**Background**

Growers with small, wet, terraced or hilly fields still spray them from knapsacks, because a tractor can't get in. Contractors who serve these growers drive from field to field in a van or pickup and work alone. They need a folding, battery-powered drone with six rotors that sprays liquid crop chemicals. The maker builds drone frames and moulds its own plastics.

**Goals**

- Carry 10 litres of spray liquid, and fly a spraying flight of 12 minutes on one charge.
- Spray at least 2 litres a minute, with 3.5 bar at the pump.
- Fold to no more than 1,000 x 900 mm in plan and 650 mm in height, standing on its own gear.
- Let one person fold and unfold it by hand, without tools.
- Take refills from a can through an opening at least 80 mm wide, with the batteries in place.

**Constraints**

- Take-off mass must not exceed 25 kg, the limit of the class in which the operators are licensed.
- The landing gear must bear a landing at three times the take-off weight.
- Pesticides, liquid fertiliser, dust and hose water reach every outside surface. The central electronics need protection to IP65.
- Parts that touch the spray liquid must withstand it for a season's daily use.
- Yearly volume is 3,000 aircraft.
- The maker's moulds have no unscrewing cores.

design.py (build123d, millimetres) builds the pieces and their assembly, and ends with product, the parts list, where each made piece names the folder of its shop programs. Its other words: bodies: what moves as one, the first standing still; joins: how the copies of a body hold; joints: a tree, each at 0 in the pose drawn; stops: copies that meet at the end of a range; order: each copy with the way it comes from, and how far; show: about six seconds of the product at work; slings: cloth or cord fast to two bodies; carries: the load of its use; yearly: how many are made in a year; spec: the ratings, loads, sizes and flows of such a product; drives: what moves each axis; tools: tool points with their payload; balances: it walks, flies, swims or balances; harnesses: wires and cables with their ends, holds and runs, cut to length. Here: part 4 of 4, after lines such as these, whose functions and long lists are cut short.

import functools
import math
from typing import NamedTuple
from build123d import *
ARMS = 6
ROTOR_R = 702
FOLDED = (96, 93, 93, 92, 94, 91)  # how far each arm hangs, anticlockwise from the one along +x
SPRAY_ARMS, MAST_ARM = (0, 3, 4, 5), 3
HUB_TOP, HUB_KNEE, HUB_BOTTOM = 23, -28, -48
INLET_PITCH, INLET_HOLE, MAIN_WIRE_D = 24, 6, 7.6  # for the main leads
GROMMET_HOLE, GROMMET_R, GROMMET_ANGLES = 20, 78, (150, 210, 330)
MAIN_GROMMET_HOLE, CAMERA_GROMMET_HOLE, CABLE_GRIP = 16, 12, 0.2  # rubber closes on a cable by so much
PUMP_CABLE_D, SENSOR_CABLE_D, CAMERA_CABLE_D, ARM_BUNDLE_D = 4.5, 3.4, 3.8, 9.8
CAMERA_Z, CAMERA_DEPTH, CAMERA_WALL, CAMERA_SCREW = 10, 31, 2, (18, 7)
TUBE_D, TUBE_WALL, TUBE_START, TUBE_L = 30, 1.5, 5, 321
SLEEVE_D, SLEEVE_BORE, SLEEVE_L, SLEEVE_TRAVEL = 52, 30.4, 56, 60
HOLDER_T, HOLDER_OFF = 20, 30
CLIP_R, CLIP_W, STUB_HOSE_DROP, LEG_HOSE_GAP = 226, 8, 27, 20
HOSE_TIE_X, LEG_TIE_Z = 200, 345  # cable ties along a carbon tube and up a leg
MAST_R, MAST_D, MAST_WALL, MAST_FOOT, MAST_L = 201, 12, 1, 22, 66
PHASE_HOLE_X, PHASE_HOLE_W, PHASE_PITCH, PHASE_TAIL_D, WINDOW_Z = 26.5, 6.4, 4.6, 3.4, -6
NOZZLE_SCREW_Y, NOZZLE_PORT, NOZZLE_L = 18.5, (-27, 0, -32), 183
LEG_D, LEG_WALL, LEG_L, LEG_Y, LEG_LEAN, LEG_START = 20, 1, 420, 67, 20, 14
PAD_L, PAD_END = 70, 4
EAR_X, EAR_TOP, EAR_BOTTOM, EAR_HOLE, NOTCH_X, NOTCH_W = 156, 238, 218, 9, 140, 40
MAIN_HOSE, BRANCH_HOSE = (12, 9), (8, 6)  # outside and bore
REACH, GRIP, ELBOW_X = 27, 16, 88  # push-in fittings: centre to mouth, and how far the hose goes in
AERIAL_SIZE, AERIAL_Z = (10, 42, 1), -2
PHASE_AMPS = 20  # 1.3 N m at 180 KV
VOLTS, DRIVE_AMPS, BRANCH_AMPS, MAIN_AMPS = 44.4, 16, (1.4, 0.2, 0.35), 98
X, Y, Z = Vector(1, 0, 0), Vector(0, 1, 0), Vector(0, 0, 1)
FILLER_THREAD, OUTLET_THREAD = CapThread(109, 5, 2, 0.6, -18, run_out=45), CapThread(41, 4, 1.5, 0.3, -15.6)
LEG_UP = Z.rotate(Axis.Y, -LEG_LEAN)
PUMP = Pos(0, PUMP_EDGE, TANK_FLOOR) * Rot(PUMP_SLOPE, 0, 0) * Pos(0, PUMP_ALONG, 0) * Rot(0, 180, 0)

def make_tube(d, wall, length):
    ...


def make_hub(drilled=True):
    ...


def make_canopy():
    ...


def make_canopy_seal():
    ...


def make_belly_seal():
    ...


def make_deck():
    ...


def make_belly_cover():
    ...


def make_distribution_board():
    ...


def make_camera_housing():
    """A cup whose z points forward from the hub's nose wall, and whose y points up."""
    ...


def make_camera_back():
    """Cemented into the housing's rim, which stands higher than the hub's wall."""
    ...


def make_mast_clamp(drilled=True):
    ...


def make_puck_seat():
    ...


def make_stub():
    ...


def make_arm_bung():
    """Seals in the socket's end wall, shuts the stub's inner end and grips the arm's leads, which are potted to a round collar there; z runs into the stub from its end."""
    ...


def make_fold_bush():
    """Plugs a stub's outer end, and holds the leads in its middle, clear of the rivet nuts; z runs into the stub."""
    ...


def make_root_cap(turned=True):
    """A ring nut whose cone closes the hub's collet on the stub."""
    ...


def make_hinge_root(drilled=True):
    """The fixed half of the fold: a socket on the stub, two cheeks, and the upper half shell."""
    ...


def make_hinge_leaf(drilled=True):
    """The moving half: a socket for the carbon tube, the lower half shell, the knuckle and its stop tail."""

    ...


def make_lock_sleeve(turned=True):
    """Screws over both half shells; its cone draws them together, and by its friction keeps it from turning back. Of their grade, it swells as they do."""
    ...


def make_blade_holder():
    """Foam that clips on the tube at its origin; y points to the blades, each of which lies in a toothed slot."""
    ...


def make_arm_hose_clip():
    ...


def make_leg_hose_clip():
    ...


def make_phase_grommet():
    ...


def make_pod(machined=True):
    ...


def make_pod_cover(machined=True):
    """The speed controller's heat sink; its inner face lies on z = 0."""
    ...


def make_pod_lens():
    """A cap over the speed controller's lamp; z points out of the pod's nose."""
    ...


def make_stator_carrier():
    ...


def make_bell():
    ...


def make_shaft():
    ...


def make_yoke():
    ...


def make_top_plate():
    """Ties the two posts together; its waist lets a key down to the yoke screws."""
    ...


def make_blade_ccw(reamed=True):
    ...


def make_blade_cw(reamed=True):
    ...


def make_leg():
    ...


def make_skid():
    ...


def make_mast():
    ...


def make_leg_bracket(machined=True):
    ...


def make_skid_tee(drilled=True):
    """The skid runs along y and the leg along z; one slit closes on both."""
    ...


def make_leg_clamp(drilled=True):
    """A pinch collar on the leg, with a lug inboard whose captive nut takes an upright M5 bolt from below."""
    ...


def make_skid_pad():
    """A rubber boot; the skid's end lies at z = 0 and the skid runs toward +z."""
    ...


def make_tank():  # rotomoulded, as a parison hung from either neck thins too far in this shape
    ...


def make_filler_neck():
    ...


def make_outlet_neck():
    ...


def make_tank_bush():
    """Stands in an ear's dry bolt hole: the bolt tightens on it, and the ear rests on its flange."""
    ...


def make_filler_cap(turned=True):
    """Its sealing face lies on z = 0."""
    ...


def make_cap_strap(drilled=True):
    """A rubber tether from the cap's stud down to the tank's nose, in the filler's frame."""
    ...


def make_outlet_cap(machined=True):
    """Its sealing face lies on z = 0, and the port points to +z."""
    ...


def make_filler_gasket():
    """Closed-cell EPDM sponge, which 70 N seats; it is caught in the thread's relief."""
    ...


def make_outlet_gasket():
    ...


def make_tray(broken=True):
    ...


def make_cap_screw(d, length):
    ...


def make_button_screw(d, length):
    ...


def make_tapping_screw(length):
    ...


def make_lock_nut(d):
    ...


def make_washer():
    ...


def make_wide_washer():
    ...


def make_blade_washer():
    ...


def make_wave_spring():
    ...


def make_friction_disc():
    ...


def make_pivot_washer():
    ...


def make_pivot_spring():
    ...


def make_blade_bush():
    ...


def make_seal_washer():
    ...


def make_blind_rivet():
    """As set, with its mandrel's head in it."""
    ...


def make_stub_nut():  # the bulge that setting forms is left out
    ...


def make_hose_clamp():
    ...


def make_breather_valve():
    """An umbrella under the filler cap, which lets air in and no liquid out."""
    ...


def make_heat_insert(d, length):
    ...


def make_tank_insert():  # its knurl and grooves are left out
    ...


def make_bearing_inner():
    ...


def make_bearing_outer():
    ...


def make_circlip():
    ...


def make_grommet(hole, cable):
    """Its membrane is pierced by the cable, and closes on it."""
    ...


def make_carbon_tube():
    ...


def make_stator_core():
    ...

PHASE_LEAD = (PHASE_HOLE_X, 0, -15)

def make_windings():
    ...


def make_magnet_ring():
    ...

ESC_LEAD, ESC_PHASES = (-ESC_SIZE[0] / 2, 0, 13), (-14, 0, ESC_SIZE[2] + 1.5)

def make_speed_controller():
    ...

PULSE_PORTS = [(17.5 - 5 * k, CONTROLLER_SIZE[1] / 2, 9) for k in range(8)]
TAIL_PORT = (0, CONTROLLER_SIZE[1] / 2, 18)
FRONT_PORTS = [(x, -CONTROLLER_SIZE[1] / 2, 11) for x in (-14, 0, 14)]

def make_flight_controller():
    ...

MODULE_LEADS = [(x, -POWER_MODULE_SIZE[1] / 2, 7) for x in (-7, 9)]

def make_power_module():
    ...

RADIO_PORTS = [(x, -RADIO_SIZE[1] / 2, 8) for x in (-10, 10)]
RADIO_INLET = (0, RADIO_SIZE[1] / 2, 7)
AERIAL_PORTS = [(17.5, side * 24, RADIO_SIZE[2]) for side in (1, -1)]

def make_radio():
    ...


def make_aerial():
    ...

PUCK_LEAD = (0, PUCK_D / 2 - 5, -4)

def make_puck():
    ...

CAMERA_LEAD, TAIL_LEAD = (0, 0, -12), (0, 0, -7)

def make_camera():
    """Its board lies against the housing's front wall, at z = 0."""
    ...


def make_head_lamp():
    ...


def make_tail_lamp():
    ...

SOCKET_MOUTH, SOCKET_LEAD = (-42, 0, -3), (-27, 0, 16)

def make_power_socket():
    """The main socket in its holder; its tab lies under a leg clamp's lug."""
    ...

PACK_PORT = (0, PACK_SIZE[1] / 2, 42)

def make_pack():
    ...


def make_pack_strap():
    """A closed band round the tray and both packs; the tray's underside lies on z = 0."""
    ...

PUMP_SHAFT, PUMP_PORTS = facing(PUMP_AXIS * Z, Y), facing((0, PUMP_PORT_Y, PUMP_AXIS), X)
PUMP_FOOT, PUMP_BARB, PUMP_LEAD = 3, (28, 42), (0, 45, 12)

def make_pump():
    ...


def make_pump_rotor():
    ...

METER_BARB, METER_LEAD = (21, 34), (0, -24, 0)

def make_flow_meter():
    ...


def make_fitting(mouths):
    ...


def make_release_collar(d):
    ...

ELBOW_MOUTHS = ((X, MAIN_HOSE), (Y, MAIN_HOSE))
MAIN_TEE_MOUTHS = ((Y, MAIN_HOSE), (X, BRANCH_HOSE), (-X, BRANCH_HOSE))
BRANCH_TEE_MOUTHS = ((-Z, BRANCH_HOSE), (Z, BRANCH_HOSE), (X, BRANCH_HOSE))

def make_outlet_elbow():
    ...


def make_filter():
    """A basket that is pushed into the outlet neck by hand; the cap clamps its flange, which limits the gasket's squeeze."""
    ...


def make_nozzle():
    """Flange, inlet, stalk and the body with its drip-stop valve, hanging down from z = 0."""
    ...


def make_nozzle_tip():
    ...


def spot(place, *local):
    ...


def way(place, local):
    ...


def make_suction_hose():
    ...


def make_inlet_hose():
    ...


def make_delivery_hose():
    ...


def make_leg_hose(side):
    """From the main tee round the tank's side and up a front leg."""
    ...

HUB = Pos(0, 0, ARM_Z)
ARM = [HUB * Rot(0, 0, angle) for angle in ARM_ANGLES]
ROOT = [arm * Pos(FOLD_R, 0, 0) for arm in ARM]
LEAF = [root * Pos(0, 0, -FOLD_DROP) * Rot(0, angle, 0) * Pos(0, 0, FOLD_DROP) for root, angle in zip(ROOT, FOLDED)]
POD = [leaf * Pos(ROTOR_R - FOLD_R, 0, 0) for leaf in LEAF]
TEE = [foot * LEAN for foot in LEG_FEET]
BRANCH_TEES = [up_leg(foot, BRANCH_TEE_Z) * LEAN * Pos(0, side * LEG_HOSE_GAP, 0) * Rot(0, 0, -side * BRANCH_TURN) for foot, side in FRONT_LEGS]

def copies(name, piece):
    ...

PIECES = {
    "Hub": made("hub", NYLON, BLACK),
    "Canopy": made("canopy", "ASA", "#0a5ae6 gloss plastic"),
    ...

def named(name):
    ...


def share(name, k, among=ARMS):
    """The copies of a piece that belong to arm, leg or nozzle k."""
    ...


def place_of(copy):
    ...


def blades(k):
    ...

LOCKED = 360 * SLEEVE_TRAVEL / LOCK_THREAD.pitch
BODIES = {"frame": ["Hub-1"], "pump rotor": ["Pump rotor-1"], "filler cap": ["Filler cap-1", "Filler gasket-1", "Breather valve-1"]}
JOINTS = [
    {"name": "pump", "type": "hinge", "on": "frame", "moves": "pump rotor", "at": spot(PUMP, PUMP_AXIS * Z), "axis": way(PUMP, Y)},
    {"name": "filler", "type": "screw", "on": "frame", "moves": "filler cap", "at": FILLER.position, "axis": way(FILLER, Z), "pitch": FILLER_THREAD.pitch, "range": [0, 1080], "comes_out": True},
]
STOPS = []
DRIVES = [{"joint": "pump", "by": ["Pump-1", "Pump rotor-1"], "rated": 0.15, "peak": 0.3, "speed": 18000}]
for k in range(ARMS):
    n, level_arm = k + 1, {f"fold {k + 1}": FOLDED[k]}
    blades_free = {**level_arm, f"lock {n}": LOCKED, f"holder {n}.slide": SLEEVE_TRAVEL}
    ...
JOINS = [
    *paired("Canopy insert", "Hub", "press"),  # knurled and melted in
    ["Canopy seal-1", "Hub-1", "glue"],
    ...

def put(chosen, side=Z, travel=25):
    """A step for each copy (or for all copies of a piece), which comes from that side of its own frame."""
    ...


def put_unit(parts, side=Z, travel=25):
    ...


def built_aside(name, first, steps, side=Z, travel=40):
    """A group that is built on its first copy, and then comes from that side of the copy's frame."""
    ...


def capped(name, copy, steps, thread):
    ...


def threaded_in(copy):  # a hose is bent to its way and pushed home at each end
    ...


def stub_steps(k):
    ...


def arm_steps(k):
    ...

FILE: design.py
def propeller_steps(k):
    washers = share("Blade washer", k)
    bushed = [built_aside(f"blade {k + 1}{letter}", blade, put([bush])) for letter, blade, bush in zip("ab", blades(k), share("Blade bush", k))]
    first, second = bushed[::1 if k % 2 else -1]
    steps = put(share("Wave spring", k)) + put(washers[::2]) + first + second + put(washers[1::2]) + put(share("Top plate", k))
    steps += put(share("Blade bolt washer", k)) + put(share("Blade bolt", k)) + put(share("Blade holder", k), -Z, 60)
    return built_aside(f"propeller {k + 1}", f"Yoke-{k + 1}", steps, Z, 45) + put(share("Yoke screw", k))


def pinch_steps(first, last):
    return put(named("Pinch bolt")[first:last], Z, 18) + put(named("Pinch nut")[first:last], Z, 8)


def gathered(steps):
    """Lifts groups out of the groups that use them, so that each is built before it is needed."""
    flat = []
    for step in steps:
        if "group" in step:
            inner = gathered(step["steps"])
            flat += [s for s in inner if "group" in s] + [{**step, "steps": [s for s in inner if "group" not in s]}]
        else:
            flat.append(step)
    return flat


ORDER = gathered([
    {"put": ["Hub-1"]},
    *put("Canopy insert"), *put("Pump grommet"), *put("Sensor grommet"), *put("Camera grommet"), *put("Aerial", Z, 10),
    *put("Leg bracket", -Z), *put("Bracket bolt", Z, 15), *put("Bracket nut"),
    *put("Distribution board", Z, 80), *put("Board screw"),
    *put("Belly seal", -Z), *built_aside("belly", "Belly cover-1", put("Main grommet"), -Z), *put("Belly screw"),
    *built_aside("camera", "Camera housing-1", put_unit(["Camera-1", *named("Head lamp")], -Z, 40) + put("Camera back", -Z)), *put("Camera bolt", Z, 42), *put("Camera nut", Z, 10), *put("Tail lamp"),
    *[step for k in range(ARMS) for step in stub_steps(k)],
    *pinch_steps(13, 14), *put("Mast"), *put("Puck seat"), *put("Satellite puck"),
    *put("Leg", -Z, 45), *put("Leg bolt", Z, 38), *put("Leg nut"),
    *built_aside("socket clamp", "Leg clamp-5", put(["Lug nut-5"], X, 15) + put("Power socket", -Z) + put("Socket bolt"), -LEG_UP, 400),
    *put("Leg hose clip", -Z, 320),
    *[step for n in range(1, 5) for step in built_aside(f"clamp {n}", f"Leg clamp-{n}", put([f"Lug nut-{n}"], X, 15), -LEG_UP, 280)],
    *pinch_steps(12, 13),
    *built_aside("tank", "Tank-1", [
        *put("Tank insert"), *put("Filler neck"), *put("Outlet neck"), *put("Tank bush", -Z), *put("Tray"), *put("Tray screw"), *put("Filter", -Z, 35),
        *capped("outlet", "Outlet cap-1", put("Outlet gasket", -Z) + put_unit(["Outlet elbow-1", "Outlet elbow collar-1"]), OUTLET_THREAD),
        *capped("filler", "Filler cap-1", put("Filler gasket", -Z) + put("Breather valve", -Z, 30), FILLER_THREAD), *put("Cap strap", Z, 60), *put("Tether screw"),
        *put_unit(["Pump-1", "Pump rotor-1"]), *put("Pump washer"), *put("Pump screw"),
    ], -Z, 320),
    *put("Tank bolt", Z, 40), *pinch_steps(8, 12),  # the tank places its clamps before they are tightened
    *[step for k in range(2) for step in (
        {"group": f"skid {k + 1}", "steps": [{"put": [f"Skid-{k + 1}"]}, *put([f"Skid tee-{2 * k + 1}"], Y, 210), *put([f"Skid tee-{2 * k + 2}"], -Y, 210), *put(share("Skid pad", k, 2), -Z, PAD_L)]},
        {"put": [f"@skid {k + 1}"], "from": way(TEE[2 * k], -Z), "travel": 45},
    )],
    *pinch_steps(0, 8), *put("Tee screw"),
    *put("Pump hose"), *put(named("Hose clamp")[:2], Z, 50),
    *put_unit(["Elbow-1", *share("Elbow collar", 0, 2)], -X), *put_unit(["Elbow-2", *share("Elbow collar", 1, 2)], -Y),
    *threaded_in("Inlet hose-1"), *put(["Hose clamp-3"], -Z, 10), *put("Flow meter", -X, 15), *threaded_in("Suction hose-1"), {"put": ["Hose clamp-4"], "along": "Suction hose-1"},
    *threaded_in("Delivery hose-1"),
    *put_unit(["Main tee-1", "Main tee inlet collar-1", *named("Main tee collar")], -Y, GRIP + 1),
    *threaded_in("Right leg hose-1"), *threaded_in("Left leg hose-1"),
    *[step for k in range(2) for step in put_unit([f"Branch tee-{k + 1}", *share("Branch tee collar", k, 2)], Z, GRIP + 1)],
    *[step for k in range(ARMS) for step in arm_steps(k)],
    *built_aside("deck", "Deck-1", put("Flight controller") + put("Power module") + put("Radio")), *put("Deck screw"),
    *put("Canopy seal"), *put("Canopy", Z, 50), *put("Canopy washer"), *put("Canopy screw"),
    *[step for k in range(ARMS) for step in propeller_steps(k)],
    *[{"put": [pack], "path": [4 * Z, 240 * Y]} for pack in named("Battery pack")], *[{"put": [strap], "in_place": "tied"} for strap in named("Pack strap")],
])


# ---------------------------------------------------------------- wiring and arm hoses

# Rails
#   VBAT, 44.4 V: 98 A in a hover with ten litres, 74 A over a spraying flight, 270 A for seconds at full throttle.
#   It runs from two 6S packs in series through the series lead, the QS8 socket and the main leads to the board's J1 and J11.
#   The socket is the only isolator; the drives stop when their pulse is lost, and get none from plugging in or from a landing until the puck's button is held.
#   The packs' own cut-out waits 0.1 s, so that a drive's fuse blows before it.
#   VDRIVE1 to VDRIVE6: VBAT through a 60 A fuse each, for 60 V, at J2 to J7.
#   VPUMP, VPMU, VRADIO: VBAT through a 5 A fuse each, at J8 to J10.
#   5 V 3 A from the power module: flight controller, and through it puck, tail lamp and flow meter.
#   12 V from the radio: camera and head lamps.
#   The radio's two aerials stand inside opposite walls of the nylon hub.
# Motors and sensors
#   Rotors 1 to 6: an 80 A sensorless controller in each pod ("Phases"), fed from J2 to J7 and pulse ports 1 to 6 ("Arm").
#   Pump: its own driver, fed from J8 and pulse port 7. Flow meter: pulse port 8. Puck and radio: the front ports.


def end_on(copy, by, at, out, row=X, **more):
    """An end on a copy, given in that copy's frame."""
    place = place_of(copy)
    return {"on": copy, "by": by, "at": spot(place, at), "out": way(place, out), "row": way(place, row), **more}


def on_board(ref, **more):
    return {"board": "Distribution board-1", "ref": ref, **more}


def pulse_port(k):
    return end_on("Flight controller-1", "Dupont 3", PULSE_PORTS[k], Y, Z, after="@deck", keyed="numbered sleeve")


def front_port(k, pins):
    return end_on("Flight controller-1", f"JST GH {pins}", FRONT_PORTS[k], -Y, after="@deck", keyed="labelled")


def tie(copy, at, along):
    return {"tie": copy, "at": spot(place_of(copy), at), "along": way(place_of(copy), along)}


def tape(copy, at, along):
    return {"by": "tape", "on": copy, "at": spot(place_of(copy), at), "along": way(place_of(copy), along).normalized()}


def gripped(copy, z):
    """A hold in the rubber of a grommet or bush, along its axis."""
    return {"by": copy, "at": spot(place_of(copy), z * Z), "along": way(place_of(copy), Z)}


def led(place, *points):
    return [spot(place, point) for point in points]


def harness(name, after, ends, runs, holds=None, **conductors):
    return {"name": name, "after": after, "ends": ends, "holds": holds or {}, "runs": runs, **conductors}


def straight_through(first, second, size, *cores):
    """Wires from pin to like pin; each core is (net, colour, amps)."""
    return [[net, f"{first}.{pin}", f"{second}.{pin}", f"{size} {colour}", amps] for pin, (net, colour, amps) in enumerate(cores, 1)]


def jacketed(kind, d, first, second, *cores):
    return [{"kind": kind, "d": d, "from": first, "to": second, "cores": [[net, str(pin), str(pin), colour, amps] for pin, (net, colour, amps) in enumerate(cores, 1)]}]


def supply(net, amps):
    return ("GND", "black", amps), (net, "red", amps)


def signals(*nets):
    return [(net, colour, 0.01) for net, colour in zip(nets, ("white", "yellow", "green", "blue"))]


PULSE_LEADS = (175, 110, 115, 185, 220, 215)  # from each stub to its port


def arm_harness(k):
    """Held at both ends of the stub; what the fold gives back when the arm is raised snakes in the carbon tube."""
    n, port = k + 1, (1 - k) % ARMS
    x = PULSE_PORTS[port][0]
    under_deck = [] if n in (2, 3) else [spot(ARM[k], (60, 0, 18))]
    return harness(
        f"Arm {n}", f"Arm bung-{n}",
        {"esc": end_on(f"Speed controller-{n}", "lead", ESC_LEAD, -X, Y, pitch=4.8), "board": on_board(f"J{k + 2}", keyed="all six alike"), "pulse": pulse_port(port)},
        [
            {"via": ["esc", 402, *led(LEAF[k], (300, 0, 0), (150, 0, 0), (10, 0, 0)), *led(ROOT[k], (12, 0, -8)), "bush", 232, "bung", 10, "fork"], "cover": "braid"},
            ["fork", 57, "board"],
            {"via": ["fork", PULSE_LEADS[k], *under_deck, *led(HUB, (1.6 * x, 66, 20), (1.2 * x, 70, 35)), "pulse"], "cover": "twisted"},
        ],
        {"bush": gripped(f"Fold bush-{n}", 1), "bung": gripped(f"Arm bung-{n}", -4), "fork": {"at": spot(ARM[k], (78, 0, 0)), "along": way(ARM[k], X)}},
        wires=[
            *straight_through("board", "esc", "AWG12 silicone", *supply(f"VDRIVE{n}", DRIVE_AMPS)),
            [f"PULSE{n}", "pulse.3", "esc.3", "AWG26 silicone white", 0.01], ["GND", "pulse.1", "esc.4", "AWG26 silicone black", 0.01],
        ],
    )


def phase_harness(k):
    """Each soldered joint is sealed in adhesive-lined shrink sleeve."""
    n = k + 1
    return harness(
        f"Phases {n}", f"@motor {n}",
        {"esc": end_on(f"Speed controller-{n}", "solder", ESC_PHASES, X, Y, pitch=PHASE_PITCH), "motor": end_on(f"Windings-{n}", "lead", PHASE_LEAD, -Z, Y, pitch=PHASE_PITCH)},
        [["esc", 74, *led(POD[k], (0, 14, 4), (14, 16, 0)), "motor"]],
        wires=straight_through("esc", "motor", "AWG14 silicone", *[(f"{phase}{n}", colour, PHASE_AMPS) for phase, colour in zip("UVW", ("blue", "yellow", "orange"))]),
    )


def arm_hose(j, tee, mouth, length, *points):
    """From a branch tee through the clip on a stub and along the carbon tube to nozzle j."""
    k = SPRAY_ARMS[j]
    clip, under = ARM[k] * Pos(CLIP_R, 0, -STUB_HOSE_DROP), -(TUBE_D + BRANCH_HOSE[0]) / 2
    return harness(
        f"Arm hose {j + 1}", f"@arm {k + 1}",
        {"tee": end_on(tee, "fitting", mouth * REACH, mouth, Y), "nozzle": end_on(f"Nozzle-{j + 1}", "fitting", NOZZLE_PORT, -X, Y)},
        [["tee", length, *points, "clip", 335, *led(LEAF[k], (40, 0, -58), (105, 0, -54), (165, 0, -42)), "tie", 150, "nozzle"]],
        {"clip": {"by": f"Arm hose clip-{j + 1}", "at": clip.position, "along": way(clip, X)}, "tie": tie(f"Carbon tube-{k + 1}", (HOSE_TIE_X, 0, under), X)},
        cables=[{"kind": "clear PU hose 8x6", "d": BRANCH_HOSE[0], "from": "tee", "to": "nozzle"}],
    )


def up_through(grommet):
    return led(place_of(grommet), (0, 0, 8), (0, 0, -12))


def main_lead(k, name, ref, net, colour, lengths):
    """One wire from the socket along the hub's floor and through a grommet of its own."""
    side, grommet = 2 * k - 1, f"Main grommet-{k + 1}"
    apart = Vector(side * 4, -side * 4)
    return harness(
        name, "@socket clamp",
        {"socket": end_on("Power socket-1", "lead", Vector(SOCKET_LEAD) + side * 4.5 * X, Z), "board": on_board(ref, out=-Z)},
        [["socket", lengths[0], apart + (108, 102, 406), "tape", lengths[1], *led(place_of(grommet), (18, -12, 24), (0, 0, 8)), "board"]],
        {"tape": tape("Hub-1", apart + (55, 68, HUB_BOTTOM - MAIN_WIRE_D / 2), (-1, -1, 0))},
        wires=[[net, "board.1", "socket.1", f"16 mm2 silicone {colour}", MAIN_AMPS]],
    )


def aerial_lead(k, length, *points):
    return harness(
        f"Aerial {k + 1}", "@deck",
        {"radio": end_on("Radio-1", "U.FL", AERIAL_PORTS[k], Z, exit=-Y if k else Y, keyed="either aerial"), "aerial": end_on(f"Aerial-{k + 1}", "lead", AERIAL_SIZE[2] * Z, Z)},
        [["radio", length, *led(HUB, *points), "aerial"]],
        cables=[{"kind": "coax 1.13", "d": 1.13, "from": "radio", "to": "aerial"}],
    )


HARNESSES = [
    harness(
        "Series lead", "Pack strap-2",
        {
            "socket": end_on("Power socket-1", "XT90", SOCKET_MOUTH, -X, Z, amps=110, mm2=16, keyed="male"),
            **{f"pack{n}": end_on(f"Battery pack-{n}", "XT90", PACK_PORT, Y, amps=110, mm2=16, keyed="either pack") for n in (1, 2)},
        },
        [["socket", 80, "fork"], ["fork", 80, "pack1"], ["fork", 180, (0, 212, 335), "pack2"]],
        {"fork": {"at": (96, 208, 346), "along": X}},
        wires=[["VBAT", "pack1.2", "socket.2", "16 mm2 silicone red", MAIN_AMPS], ["MID", "pack1.1", "pack2.2", "16 mm2 silicone red", MAIN_AMPS], ["GND", "pack2.1", "socket.1", "16 mm2 silicone black", MAIN_AMPS]],
    ),
    main_lead(0, "Main lead plus", "J1", "VBAT", "red", (120, 125)),
    main_lead(1, "Main lead minus", "J11", "GND", "black", (119, 140)),
    *[arm_harness(k) for k in range(ARMS)],
    *[phase_harness(k) for k in range(ARMS)],
    harness(
        "Pump", "Tank bolt-4",
        {"pump": end_on("Pump-1", "lead", PUMP_LEAD, Y), "board": on_board("J8", keyed="labelled"), "pulse": pulse_port(6)},
        [
            {"via": ["pump", 68, (-4, 214, 203), "tape", 240, (-62, 176, 288), (-128, 112, 308), "tie", 170, (-112, 80, 392), (-74, 48, 408), *up_through("Pump grommet-1"), "fork"], "cover": "shrink"},
            ["fork", 48, "board"],
            {"via": ["fork", 150, *led(HUB, (-45, 48, 18), (-22, 66, 20), (-16, 70, 35)), "pulse"], "cover": "twisted"},
        ],
        {"tape": tape("Tank-1", (-16, 196.8, 238), (-10, -1, 24)), "tie": tie("Leg-4", (0, -LEG_D / 2 - 2.6, LEG_TIE_Z), Z), "fork": {"at": spot(place_of("Pump grommet-1"), -30 * Z), "along": Z}},
        wires=[
            *straight_through("board", "pump", "AWG20 silicone", *supply("VPUMP", BRANCH_AMPS[0])),
            ["PULSE7", "pulse.3", "pump.3", "AWG26 silicone white", 0.01], ["GND", "pulse.1", "pump.4", "AWG26 silicone black", 0.01],
        ],
    ),
    harness(
        "Flow meter", "Branch tee-2",
        {"meter": end_on("Flow meter-1", "lead", METER_LEAD, -Y), "pulse": pulse_port(7)},
        [[
            "meter", 170, (125, -20, 150), (170, -22, 200), "tape", 145, (156, -30, 276), (136, -48, 312), "tie", 355, (108, -56, 390), (74, -42, 408), *up_through("Sensor grommet-2"),
            *led(HUB, (35, -20, 8), (-22, 45, 12), (-29, 68, 20), (-22, 70, 35)), "pulse",
        ]],
        {"tape": tape("Tank-1", (172.3, -22, 231), (-1, 0, 22)), "tie": tie("Leg-2", (-LEG_D / 2 - 1.7, 0, LEG_TIE_Z), Z)},
        cables=jacketed("3x0.14 cable", SENSOR_CABLE_D, "pulse", "meter", *supply("5V", 0.02), *signals("FLOW")),
    ),
    harness(
        "Puck", "Satellite puck-1",
        {"puck": end_on("Satellite puck-1", "lead", PUCK_LEAD, -Z), "port": front_port(1, 4)},
        [["puck", 44, "tie", 172, *led(HUB, (-192, -30, 22), (-178, -38, -30), (-160, -34, -53)), "tape", 260, (-82, -36, 416), *up_through("Sensor grommet-1"), *led(HUB, (-45, -45, 0), (-8, -68, 20), (0, -64, 40)), "port"]],
        {"tie": tie("Mast-1", (0, MAST_D / 2 + 1.9, 28), Z), "tape": tape("Hub-1", (-128, -30, HUB_BOTTOM - 1.9), X)},
        cables=jacketed("4x0.08 twisted-pair cable", SENSOR_CABLE_D, "port", "puck", *supply("5V", 0.1), *signals("CANH", "CANL")),
    ),
    harness(
        "Camera", "@camera",
        {"camera": end_on("Camera-1", "lead", CAMERA_LEAD, -Z), "radio": end_on("Radio-1", "JST GH 6", RADIO_PORTS[1], -Y, after="@deck")},
        [["camera", 225, *led(HUB, (0, -150, CAMERA_Z), (4, -95, 16), (28, -76, 34), (62, -62, 39)), "radio"]],
        cables=jacketed("6x0.08 twisted-pair cable", CAMERA_CABLE_D, "radio", "camera", *supply("12V", 0.42), *signals("TX+", "TX-", "RX+", "RX-")),
    ),
    harness(
        "Tail lamp", "Tail lamp-1",
        {"lamp": end_on("Tail lamp-1", "lead", TAIL_LEAD, -Z), "port": end_on("Flight controller-1", "JST GH 3", TAIL_PORT, Y, after="@deck")},
        [{"via": ["lamp", 165, *led(HUB, (0, 100, 14), (0, 80, 40)), "port"], "cover": "twisted"}],
        wires=straight_through("port", "lamp", "AWG28", *supply("5V", 0.1), *signals("STATUS")),
    ),
    harness(
        "Power module in", "Board screw-6",
        {"module": end_on("Power module-1", "XT30", MODULE_LEADS[0], -Y, after="@deck", keyed="labelled"), "board": on_board("J9", keyed="labelled")},
        [["module", 150, *led(HUB, (-52, -62, 36), (-48, -58, 20), (-36, -26, 12)), "board"]],
        wires=straight_through("board", "module", "AWG20 silicone", *supply("VPMU", BRANCH_AMPS[1])),
    ),
    harness(
        "Power module out", "@deck",
        {"module": end_on("Power module-1", "lead", MODULE_LEADS[1], -Y), "port": front_port(0, 6)},
        [["module", 70, *led(HUB, (-32, -56, 42)), "port"]],
        wires=straight_through("module", "port", "AWG26", *supply("5V", 0.6), *supply("5V", 0.6), *signals("SENSE", "SENSE_GND")),
    ),
    harness(
        "Radio power", "Board screw-6",
        {"radio": end_on("Radio-1", "XT30", RADIO_INLET, Y, after="@deck", keyed="labelled"), "board": on_board("J10", keyed="labelled")},
        [["radio", 150, *led(HUB, (52, 62, 36), (48, 58, 20), (36, 26, 12)), "board"]],
        wires=straight_through("board", "radio", "AWG20 silicone", *supply("VRADIO", BRANCH_AMPS[2])),
    ),
    harness(
        "Radio link", "@deck",
        {"radio": end_on("Radio-1", "JST GH 4", RADIO_PORTS[0], -Y), "port": front_port(2, 5)},
        [["radio", 65, *led(HUB, (32, -56, 42)), "port"]],
        wires=straight_through("radio", "port", "AWG28", ("GND", "black", 0.01), *signals("SBUS", "TX>RX", "RX>TX")),
    ),
    aerial_lead(0, 115, (84, 60, 40), (96, 88, 14)),
    aerial_lead(1, 275, (66, -70, 44), (0, -102, 34), (-84, -88, 32), (-100, -94, 6)),
    arm_hose(0, "Branch tee-1", Z, 160, (140, -32, 408), (185, -6, 442)),
    arm_hose(1, "Branch tee-2", Z, 160, (-140, -32, 408), (-185, -6, 442)),
    arm_hose(2, "Branch tee-2", X, 240, (-192, -105, 372), (-140, -130, 402), (-102, -160, 440)),
    arm_hose(3, "Branch tee-1", X, 240, (192, -105, 372), (140, -130, 402), (102, -160, 440)),
]


if __name__ == "__main__":
    assembly = Compound(children=[
        *copies("Hub", make_hub()),  # Hub
        *copies("Canopy", make_canopy()),  # Canopy
        *copies("Canopy seal", make_canopy_seal()),  # Canopy seal
        *copies("Canopy insert", make_heat_insert(3, 5)),  # Canopy insert
        *copies("Canopy washer", make_seal_washer()),  # Canopy washer
        *copies("Canopy screw", make_button_screw(3, 8)),  # Canopy screw
        *copies("Deck", make_deck()),  # Deck
        *copies("Deck screw", make_tapping_screw(9.5)),  # Deck screw
        *copies("Distribution board", make_distribution_board()),  # Distribution board
        *copies("Board screw", make_tapping_screw(9.5)),  # Board screw
        *copies("Belly seal", make_belly_seal()),  # Belly seal
        *copies("Belly cover", make_belly_cover()),  # Belly cover
        *copies("Belly screw", make_tapping_screw(9.5)),  # Belly screw
        *copies("Pump grommet", make_grommet(GROMMET_HOLE, PUMP_CABLE_D)),  # Pump grommet
        *copies("Sensor grommet", make_grommet(GROMMET_HOLE, SENSOR_CABLE_D)),  # Sensor grommet
        *copies("Main grommet", make_grommet(MAIN_GROMMET_HOLE, MAIN_WIRE_D)),  # Main grommet
        *copies("Camera grommet", make_grommet(CAMERA_GROMMET_HOLE, CAMERA_CABLE_D)),  # Camera grommet
        *copies("Flight controller", make_flight_controller()),  # Flight controller
        *copies("Power module", make_power_module()),  # Power module
        *copies("Radio", make_radio()),  # Radio
        *copies("Aerial", make_aerial()),  # Aerial
        *copies("Camera housing", make_camera_housing()),  # Camera housing
        *copies("Camera back", make_camera_back()),  # Camera back
        *copies("Camera", make_camera()),  # Camera
        *copies("Head lamp", make_head_lamp()),  # Head lamp
        *copies("Camera bolt", make_cap_screw(3, 10)),  # Camera bolt
        *copies("Camera nut", make_lock_nut(3)),  # Camera nut
        *copies("Tail lamp", make_tail_lamp()),  # Tail lamp
        *copies("Mast clamp", make_mast_clamp()),  # Mast clamp
        *copies("Mast", make_mast()),  # Mast
        *copies("Puck seat", make_puck_seat()),  # Puck seat
        *copies("Satellite puck", make_puck()),  # Satellite puck
        *copies("Stub", make_stub()),  # Stub
        *copies("Stub nut", make_stub_nut()),  # Stub nut
        *copies("Stub screw", make_button_screw(3, 12)),  # Stub screw
        *copies("Arm bung", make_arm_bung()),  # Arm bung
        *copies("Fold bush", make_fold_bush()),  # Fold bush
        *copies("Root cap", make_root_cap()),  # Root cap
        *copies("Arm hose clip", make_arm_hose_clip()),  # Arm hose clip
        *copies("Hinge root", make_hinge_root()),  # Hinge root
        *copies("Flange screw", make_tapping_screw(6.5)),  # Flange screw
        *copies("Pivot bolt", make_cap_screw(5, 55)),  # Pivot bolt
        *copies("Pivot washer", make_pivot_washer()),  # Pivot washer
        *copies("Pivot spring", make_pivot_spring()),  # Pivot spring
        *copies("Pivot nut", make_lock_nut(5)),  # Pivot nut
        *copies("Friction disc", make_friction_disc()),  # Friction disc
        *copies("Hinge leaf", make_hinge_leaf()),  # Hinge leaf
        *copies("Carbon tube", make_carbon_tube()),  # Carbon tube
        *copies("Leaf rivet", make_blind_rivet()),  # Leaf rivet
        *copies("Lock sleeve", make_lock_sleeve()),  # Lock sleeve
        *copies("Blade holder", make_blade_holder()),  # Blade holder
        *copies("Pod", make_pod()),  # Pod
        *copies("Pod clamp screw", make_cap_screw(3, 14)),  # Pod clamp screw
        *copies("Pod rivet", make_blind_rivet()),  # Pod rivet
        *copies("Phase grommet", make_phase_grommet()),  # Phase grommet
        *copies("Pod cover", make_pod_cover()),  # Pod cover
        *copies("Cover screw", make_button_screw(3, 8)),  # Cover screw
        *copies("Pod lens", make_pod_lens()),  # Pod lens
        *copies("Speed controller", make_speed_controller()),  # Speed controller
        *copies("Stator carrier", make_stator_carrier()),  # Stator carrier
        *copies("Carrier screw", make_button_screw(3, 8)),  # Carrier screw
        *copies("Stator", make_stator_core()),  # Stator
        *copies("Windings", make_windings()),  # Windings
        *copies("Bearing outer ring", make_bearing_outer()),  # Bearing outer ring
        *copies("Bearing inner ring", make_bearing_inner()),  # Bearing inner ring
        *copies("Magnet ring", make_magnet_ring()),  # Magnet ring
        *copies("Bell", make_bell()),  # Bell
        *copies("Shaft", make_shaft()),  # Shaft
        *copies("Circlip", make_circlip()),  # Circlip
        *copies("Yoke", make_yoke()),  # Yoke
        *copies("Top plate", make_top_plate()),  # Top plate
        *copies("Yoke screw", make_cap_screw(3, 10)),  # Yoke screw
        *copies("Blade bolt", make_cap_screw(4, 12)),  # Blade bolt
        *copies("Blade bolt washer", make_washer()),  # Blade bolt washer
        *copies("Wave spring", make_wave_spring()),  # Wave spring
        *copies("Blade bush", make_blade_bush()),  # Blade bush
        *copies("Blade washer", make_blade_washer()),  # Blade washer
        *copies("Propeller blade CCW", make_blade_ccw()),  # Propeller blade CCW
        *copies("Propeller blade CW", make_blade_cw()),  # Propeller blade CW
        *copies("Leg bracket", make_leg_bracket()),  # Leg bracket
        *copies("Bracket bolt", make_cap_screw(4, 12)),  # Bracket bolt
        *copies("Bracket nut", make_lock_nut(4)),  # Bracket nut
        *copies("Leg", make_leg()),  # Leg
        *copies("Leg bolt", make_cap_screw(4, 35)),  # Leg bolt
        *copies("Leg nut", make_lock_nut(4)),  # Leg nut
        *copies("Leg clamp", make_leg_clamp()),  # Leg clamp
        *copies("Lug nut", make_lock_nut(5)),  # Lug nut
        *copies("Leg hose clip", make_leg_hose_clip()),  # Leg hose clip
        *copies("Skid tee", make_skid_tee()),  # Skid tee
        *copies("Tee screw", make_tapping_screw(13)),  # Tee screw
        *copies("Pinch bolt", make_cap_screw(3, 16)),  # Pinch bolt
        *copies("Pinch nut", make_lock_nut(3)),  # Pinch nut
        *copies("Skid", make_skid()),  # Skid
        *copies("Skid pad", make_skid_pad()),  # Skid pad
        *copies("Power socket", make_power_socket()),  # Power socket
        *copies("Socket bolt", make_cap_screw(5, 16)),  # Socket bolt
        *copies("Tank", make_tank()),  # Tank
        *copies("Tank insert", make_tank_insert()),  # Tank insert
        *copies("Filler neck", make_filler_neck()),  # Filler neck
        *copies("Outlet neck", make_outlet_neck()),  # Outlet neck
        *copies("Tank bush", make_tank_bush()),  # Tank bush
        *copies("Tank bolt", make_cap_screw(5, 35)),  # Tank bolt
        *copies("Filler gasket", make_filler_gasket()),  # Filler gasket
        *copies("Filler cap", make_filler_cap()),  # Filler cap
        *copies("Breather valve", make_breather_valve()),  # Breather valve
        *copies("Cap strap", make_cap_strap()),  # Cap strap
        *copies("Tether screw", make_button_screw(4, 10)),  # Tether screw
        *copies("Filter", make_filter()),  # Filter
        *copies("Outlet gasket", make_outlet_gasket()),  # Outlet gasket
        *copies("Outlet cap", make_outlet_cap()),  # Outlet cap
        *copies("Tray", make_tray()),  # Tray
        *copies("Tray screw", make_button_screw(4, 10)),  # Tray screw
        *copies("Battery pack", make_pack()),  # Battery pack
        *copies("Pack strap", make_pack_strap()),  # Pack strap
        *copies("Pump", make_pump()),  # Pump
        *copies("Pump rotor", make_pump_rotor()),  # Pump rotor
        *copies("Pump washer", make_wide_washer()),  # Pump washer
        *copies("Pump screw", make_cap_screw(4, 12)),  # Pump screw
        *copies("Outlet elbow", make_outlet_elbow()),  # Outlet elbow
        *copies("Outlet elbow collar", make_release_collar(MAIN_HOSE[0])),  # Outlet elbow collar
        *copies("Flow meter", make_flow_meter()),  # Flow meter
        *copies("Elbow", make_fitting(ELBOW_MOUTHS)),  # Elbow
        *copies("Elbow collar", make_release_collar(MAIN_HOSE[0])),  # Elbow collar
        *copies("Main tee", make_fitting(MAIN_TEE_MOUTHS)),  # Main tee
        *copies("Main tee inlet collar", make_release_collar(MAIN_HOSE[0])),  # Main tee inlet collar
        *copies("Main tee collar", make_release_collar(BRANCH_HOSE[0])),  # Main tee collar
        *copies("Branch tee", make_fitting(BRANCH_TEE_MOUTHS)),  # Branch tee
        *copies("Branch tee collar", make_release_collar(BRANCH_HOSE[0])),  # Branch tee collar
        *copies("Pump hose", make_tube(MAIN_HOSE[0], 1.5, ELBOW_X - REACH + GRIP - PUMP_BARB[0])),  # Pump hose
        *copies("Hose clamp", make_hose_clamp()),  # Hose clamp
        *copies("Suction hose", make_suction_hose()),  # Suction hose
        *copies("Inlet hose", make_inlet_hose()),  # Inlet hose
        *copies("Delivery hose", make_delivery_hose()),  # Delivery hose
        *copies("Right leg hose", make_leg_hose(1)),  # Right leg hose
        *copies("Left leg hose", make_leg_hose(-1)),  # Left leg hose
        *copies("Nozzle", make_nozzle()),  # Nozzle
        *copies("Nozzle collar", make_release_collar(BRANCH_HOSE[0])),  # Nozzle collar
        *copies("Nozzle tip", make_nozzle_tip()),  # Nozzle tip
        *copies("Nozzle screw", make_cap_screw(3, 10)),  # Nozzle screw
    ])


# ---------------------------------------------------------------- the product

NUMBERS = range(1, ARMS + 1)

product = {
    "name": "Folding hexacopter crop-spraying drone, 10 L",
    "yearly": 3000,
    "pieces": PIECES,
    "bodies": BODIES,
    "joins": JOINS,
    "joints": JOINTS,
    "stops": STOPS,
    "drives": DRIVES,
    "slings": [["Cap strap-1", "frame", "filler cap"]],  # a rubber tether, whose eye turns on the cap's stud
    "tools": [{"on": "Tank-1", "at": [0, 0, EAR_TOP], "payload_kg": 10}],
    "carries": [{"on": ["Tank-1"], "newtons": 100}],
    "balances": True,
    "order": ORDER,
    "harnesses": HARNESSES,
    "show": [
        {"move": {f"fold {n}": FOLDED[n - 1] for n in NUMBERS}, "seconds": 1.5},
        {"move": {f"lock {n}": LOCKED for n in NUMBERS}, "seconds": 0.8},
        {"move": {f"holder {n}.slide": SLEEVE_TRAVEL for n in NUMBERS}, "seconds": 0.4},
        {"move": {f"holder {n}.turn": HOLDER_OFF for n in NUMBERS}, "seconds": 0.4},
        {"move": {f"blade {n}{letter}": 90 for n in NUMBERS for letter in "ab"}, "seconds": 1},
        {"light": True, "move": {"pump": 2880, **{f"rotor {n}": 2880 if n % 2 else -2880 for n in NUMBERS}}, "seconds": 2.6, "steady": True},
    ],
    "spec": {
        "grams": 17200,  # dry, with two 18 Ah packs: the masses of its pieces, and 0.8 kg for wires and the arms' hoses
        "volts": VOLTS,
        "watts": 3300,  # the mean of a spraying flight
        "run_hours": 0.2,
        "ip": 65,  # the electronics bay; leg brackets, tail lamp and camera housing are bedded on the hub in sealant, and the board has a conformal coat
        "loads": [{"on": "Hinge root-1", "newtons": 118, "way": Z, "at": spot(ARM[0], ROTOR_R * X)}, {"in": "Delivery hose-1", "bar": 3.5}],  # a rotor's full thrust, the pump's pressure
        "flows": [{"of": "water", "bar": 3.5, "in": spot(PUMP, PUMP_PORTS.origin), "out": spot(tee, GRIP * Z), "bore": 5} for tee in BRANCH_TEES],
    },
}
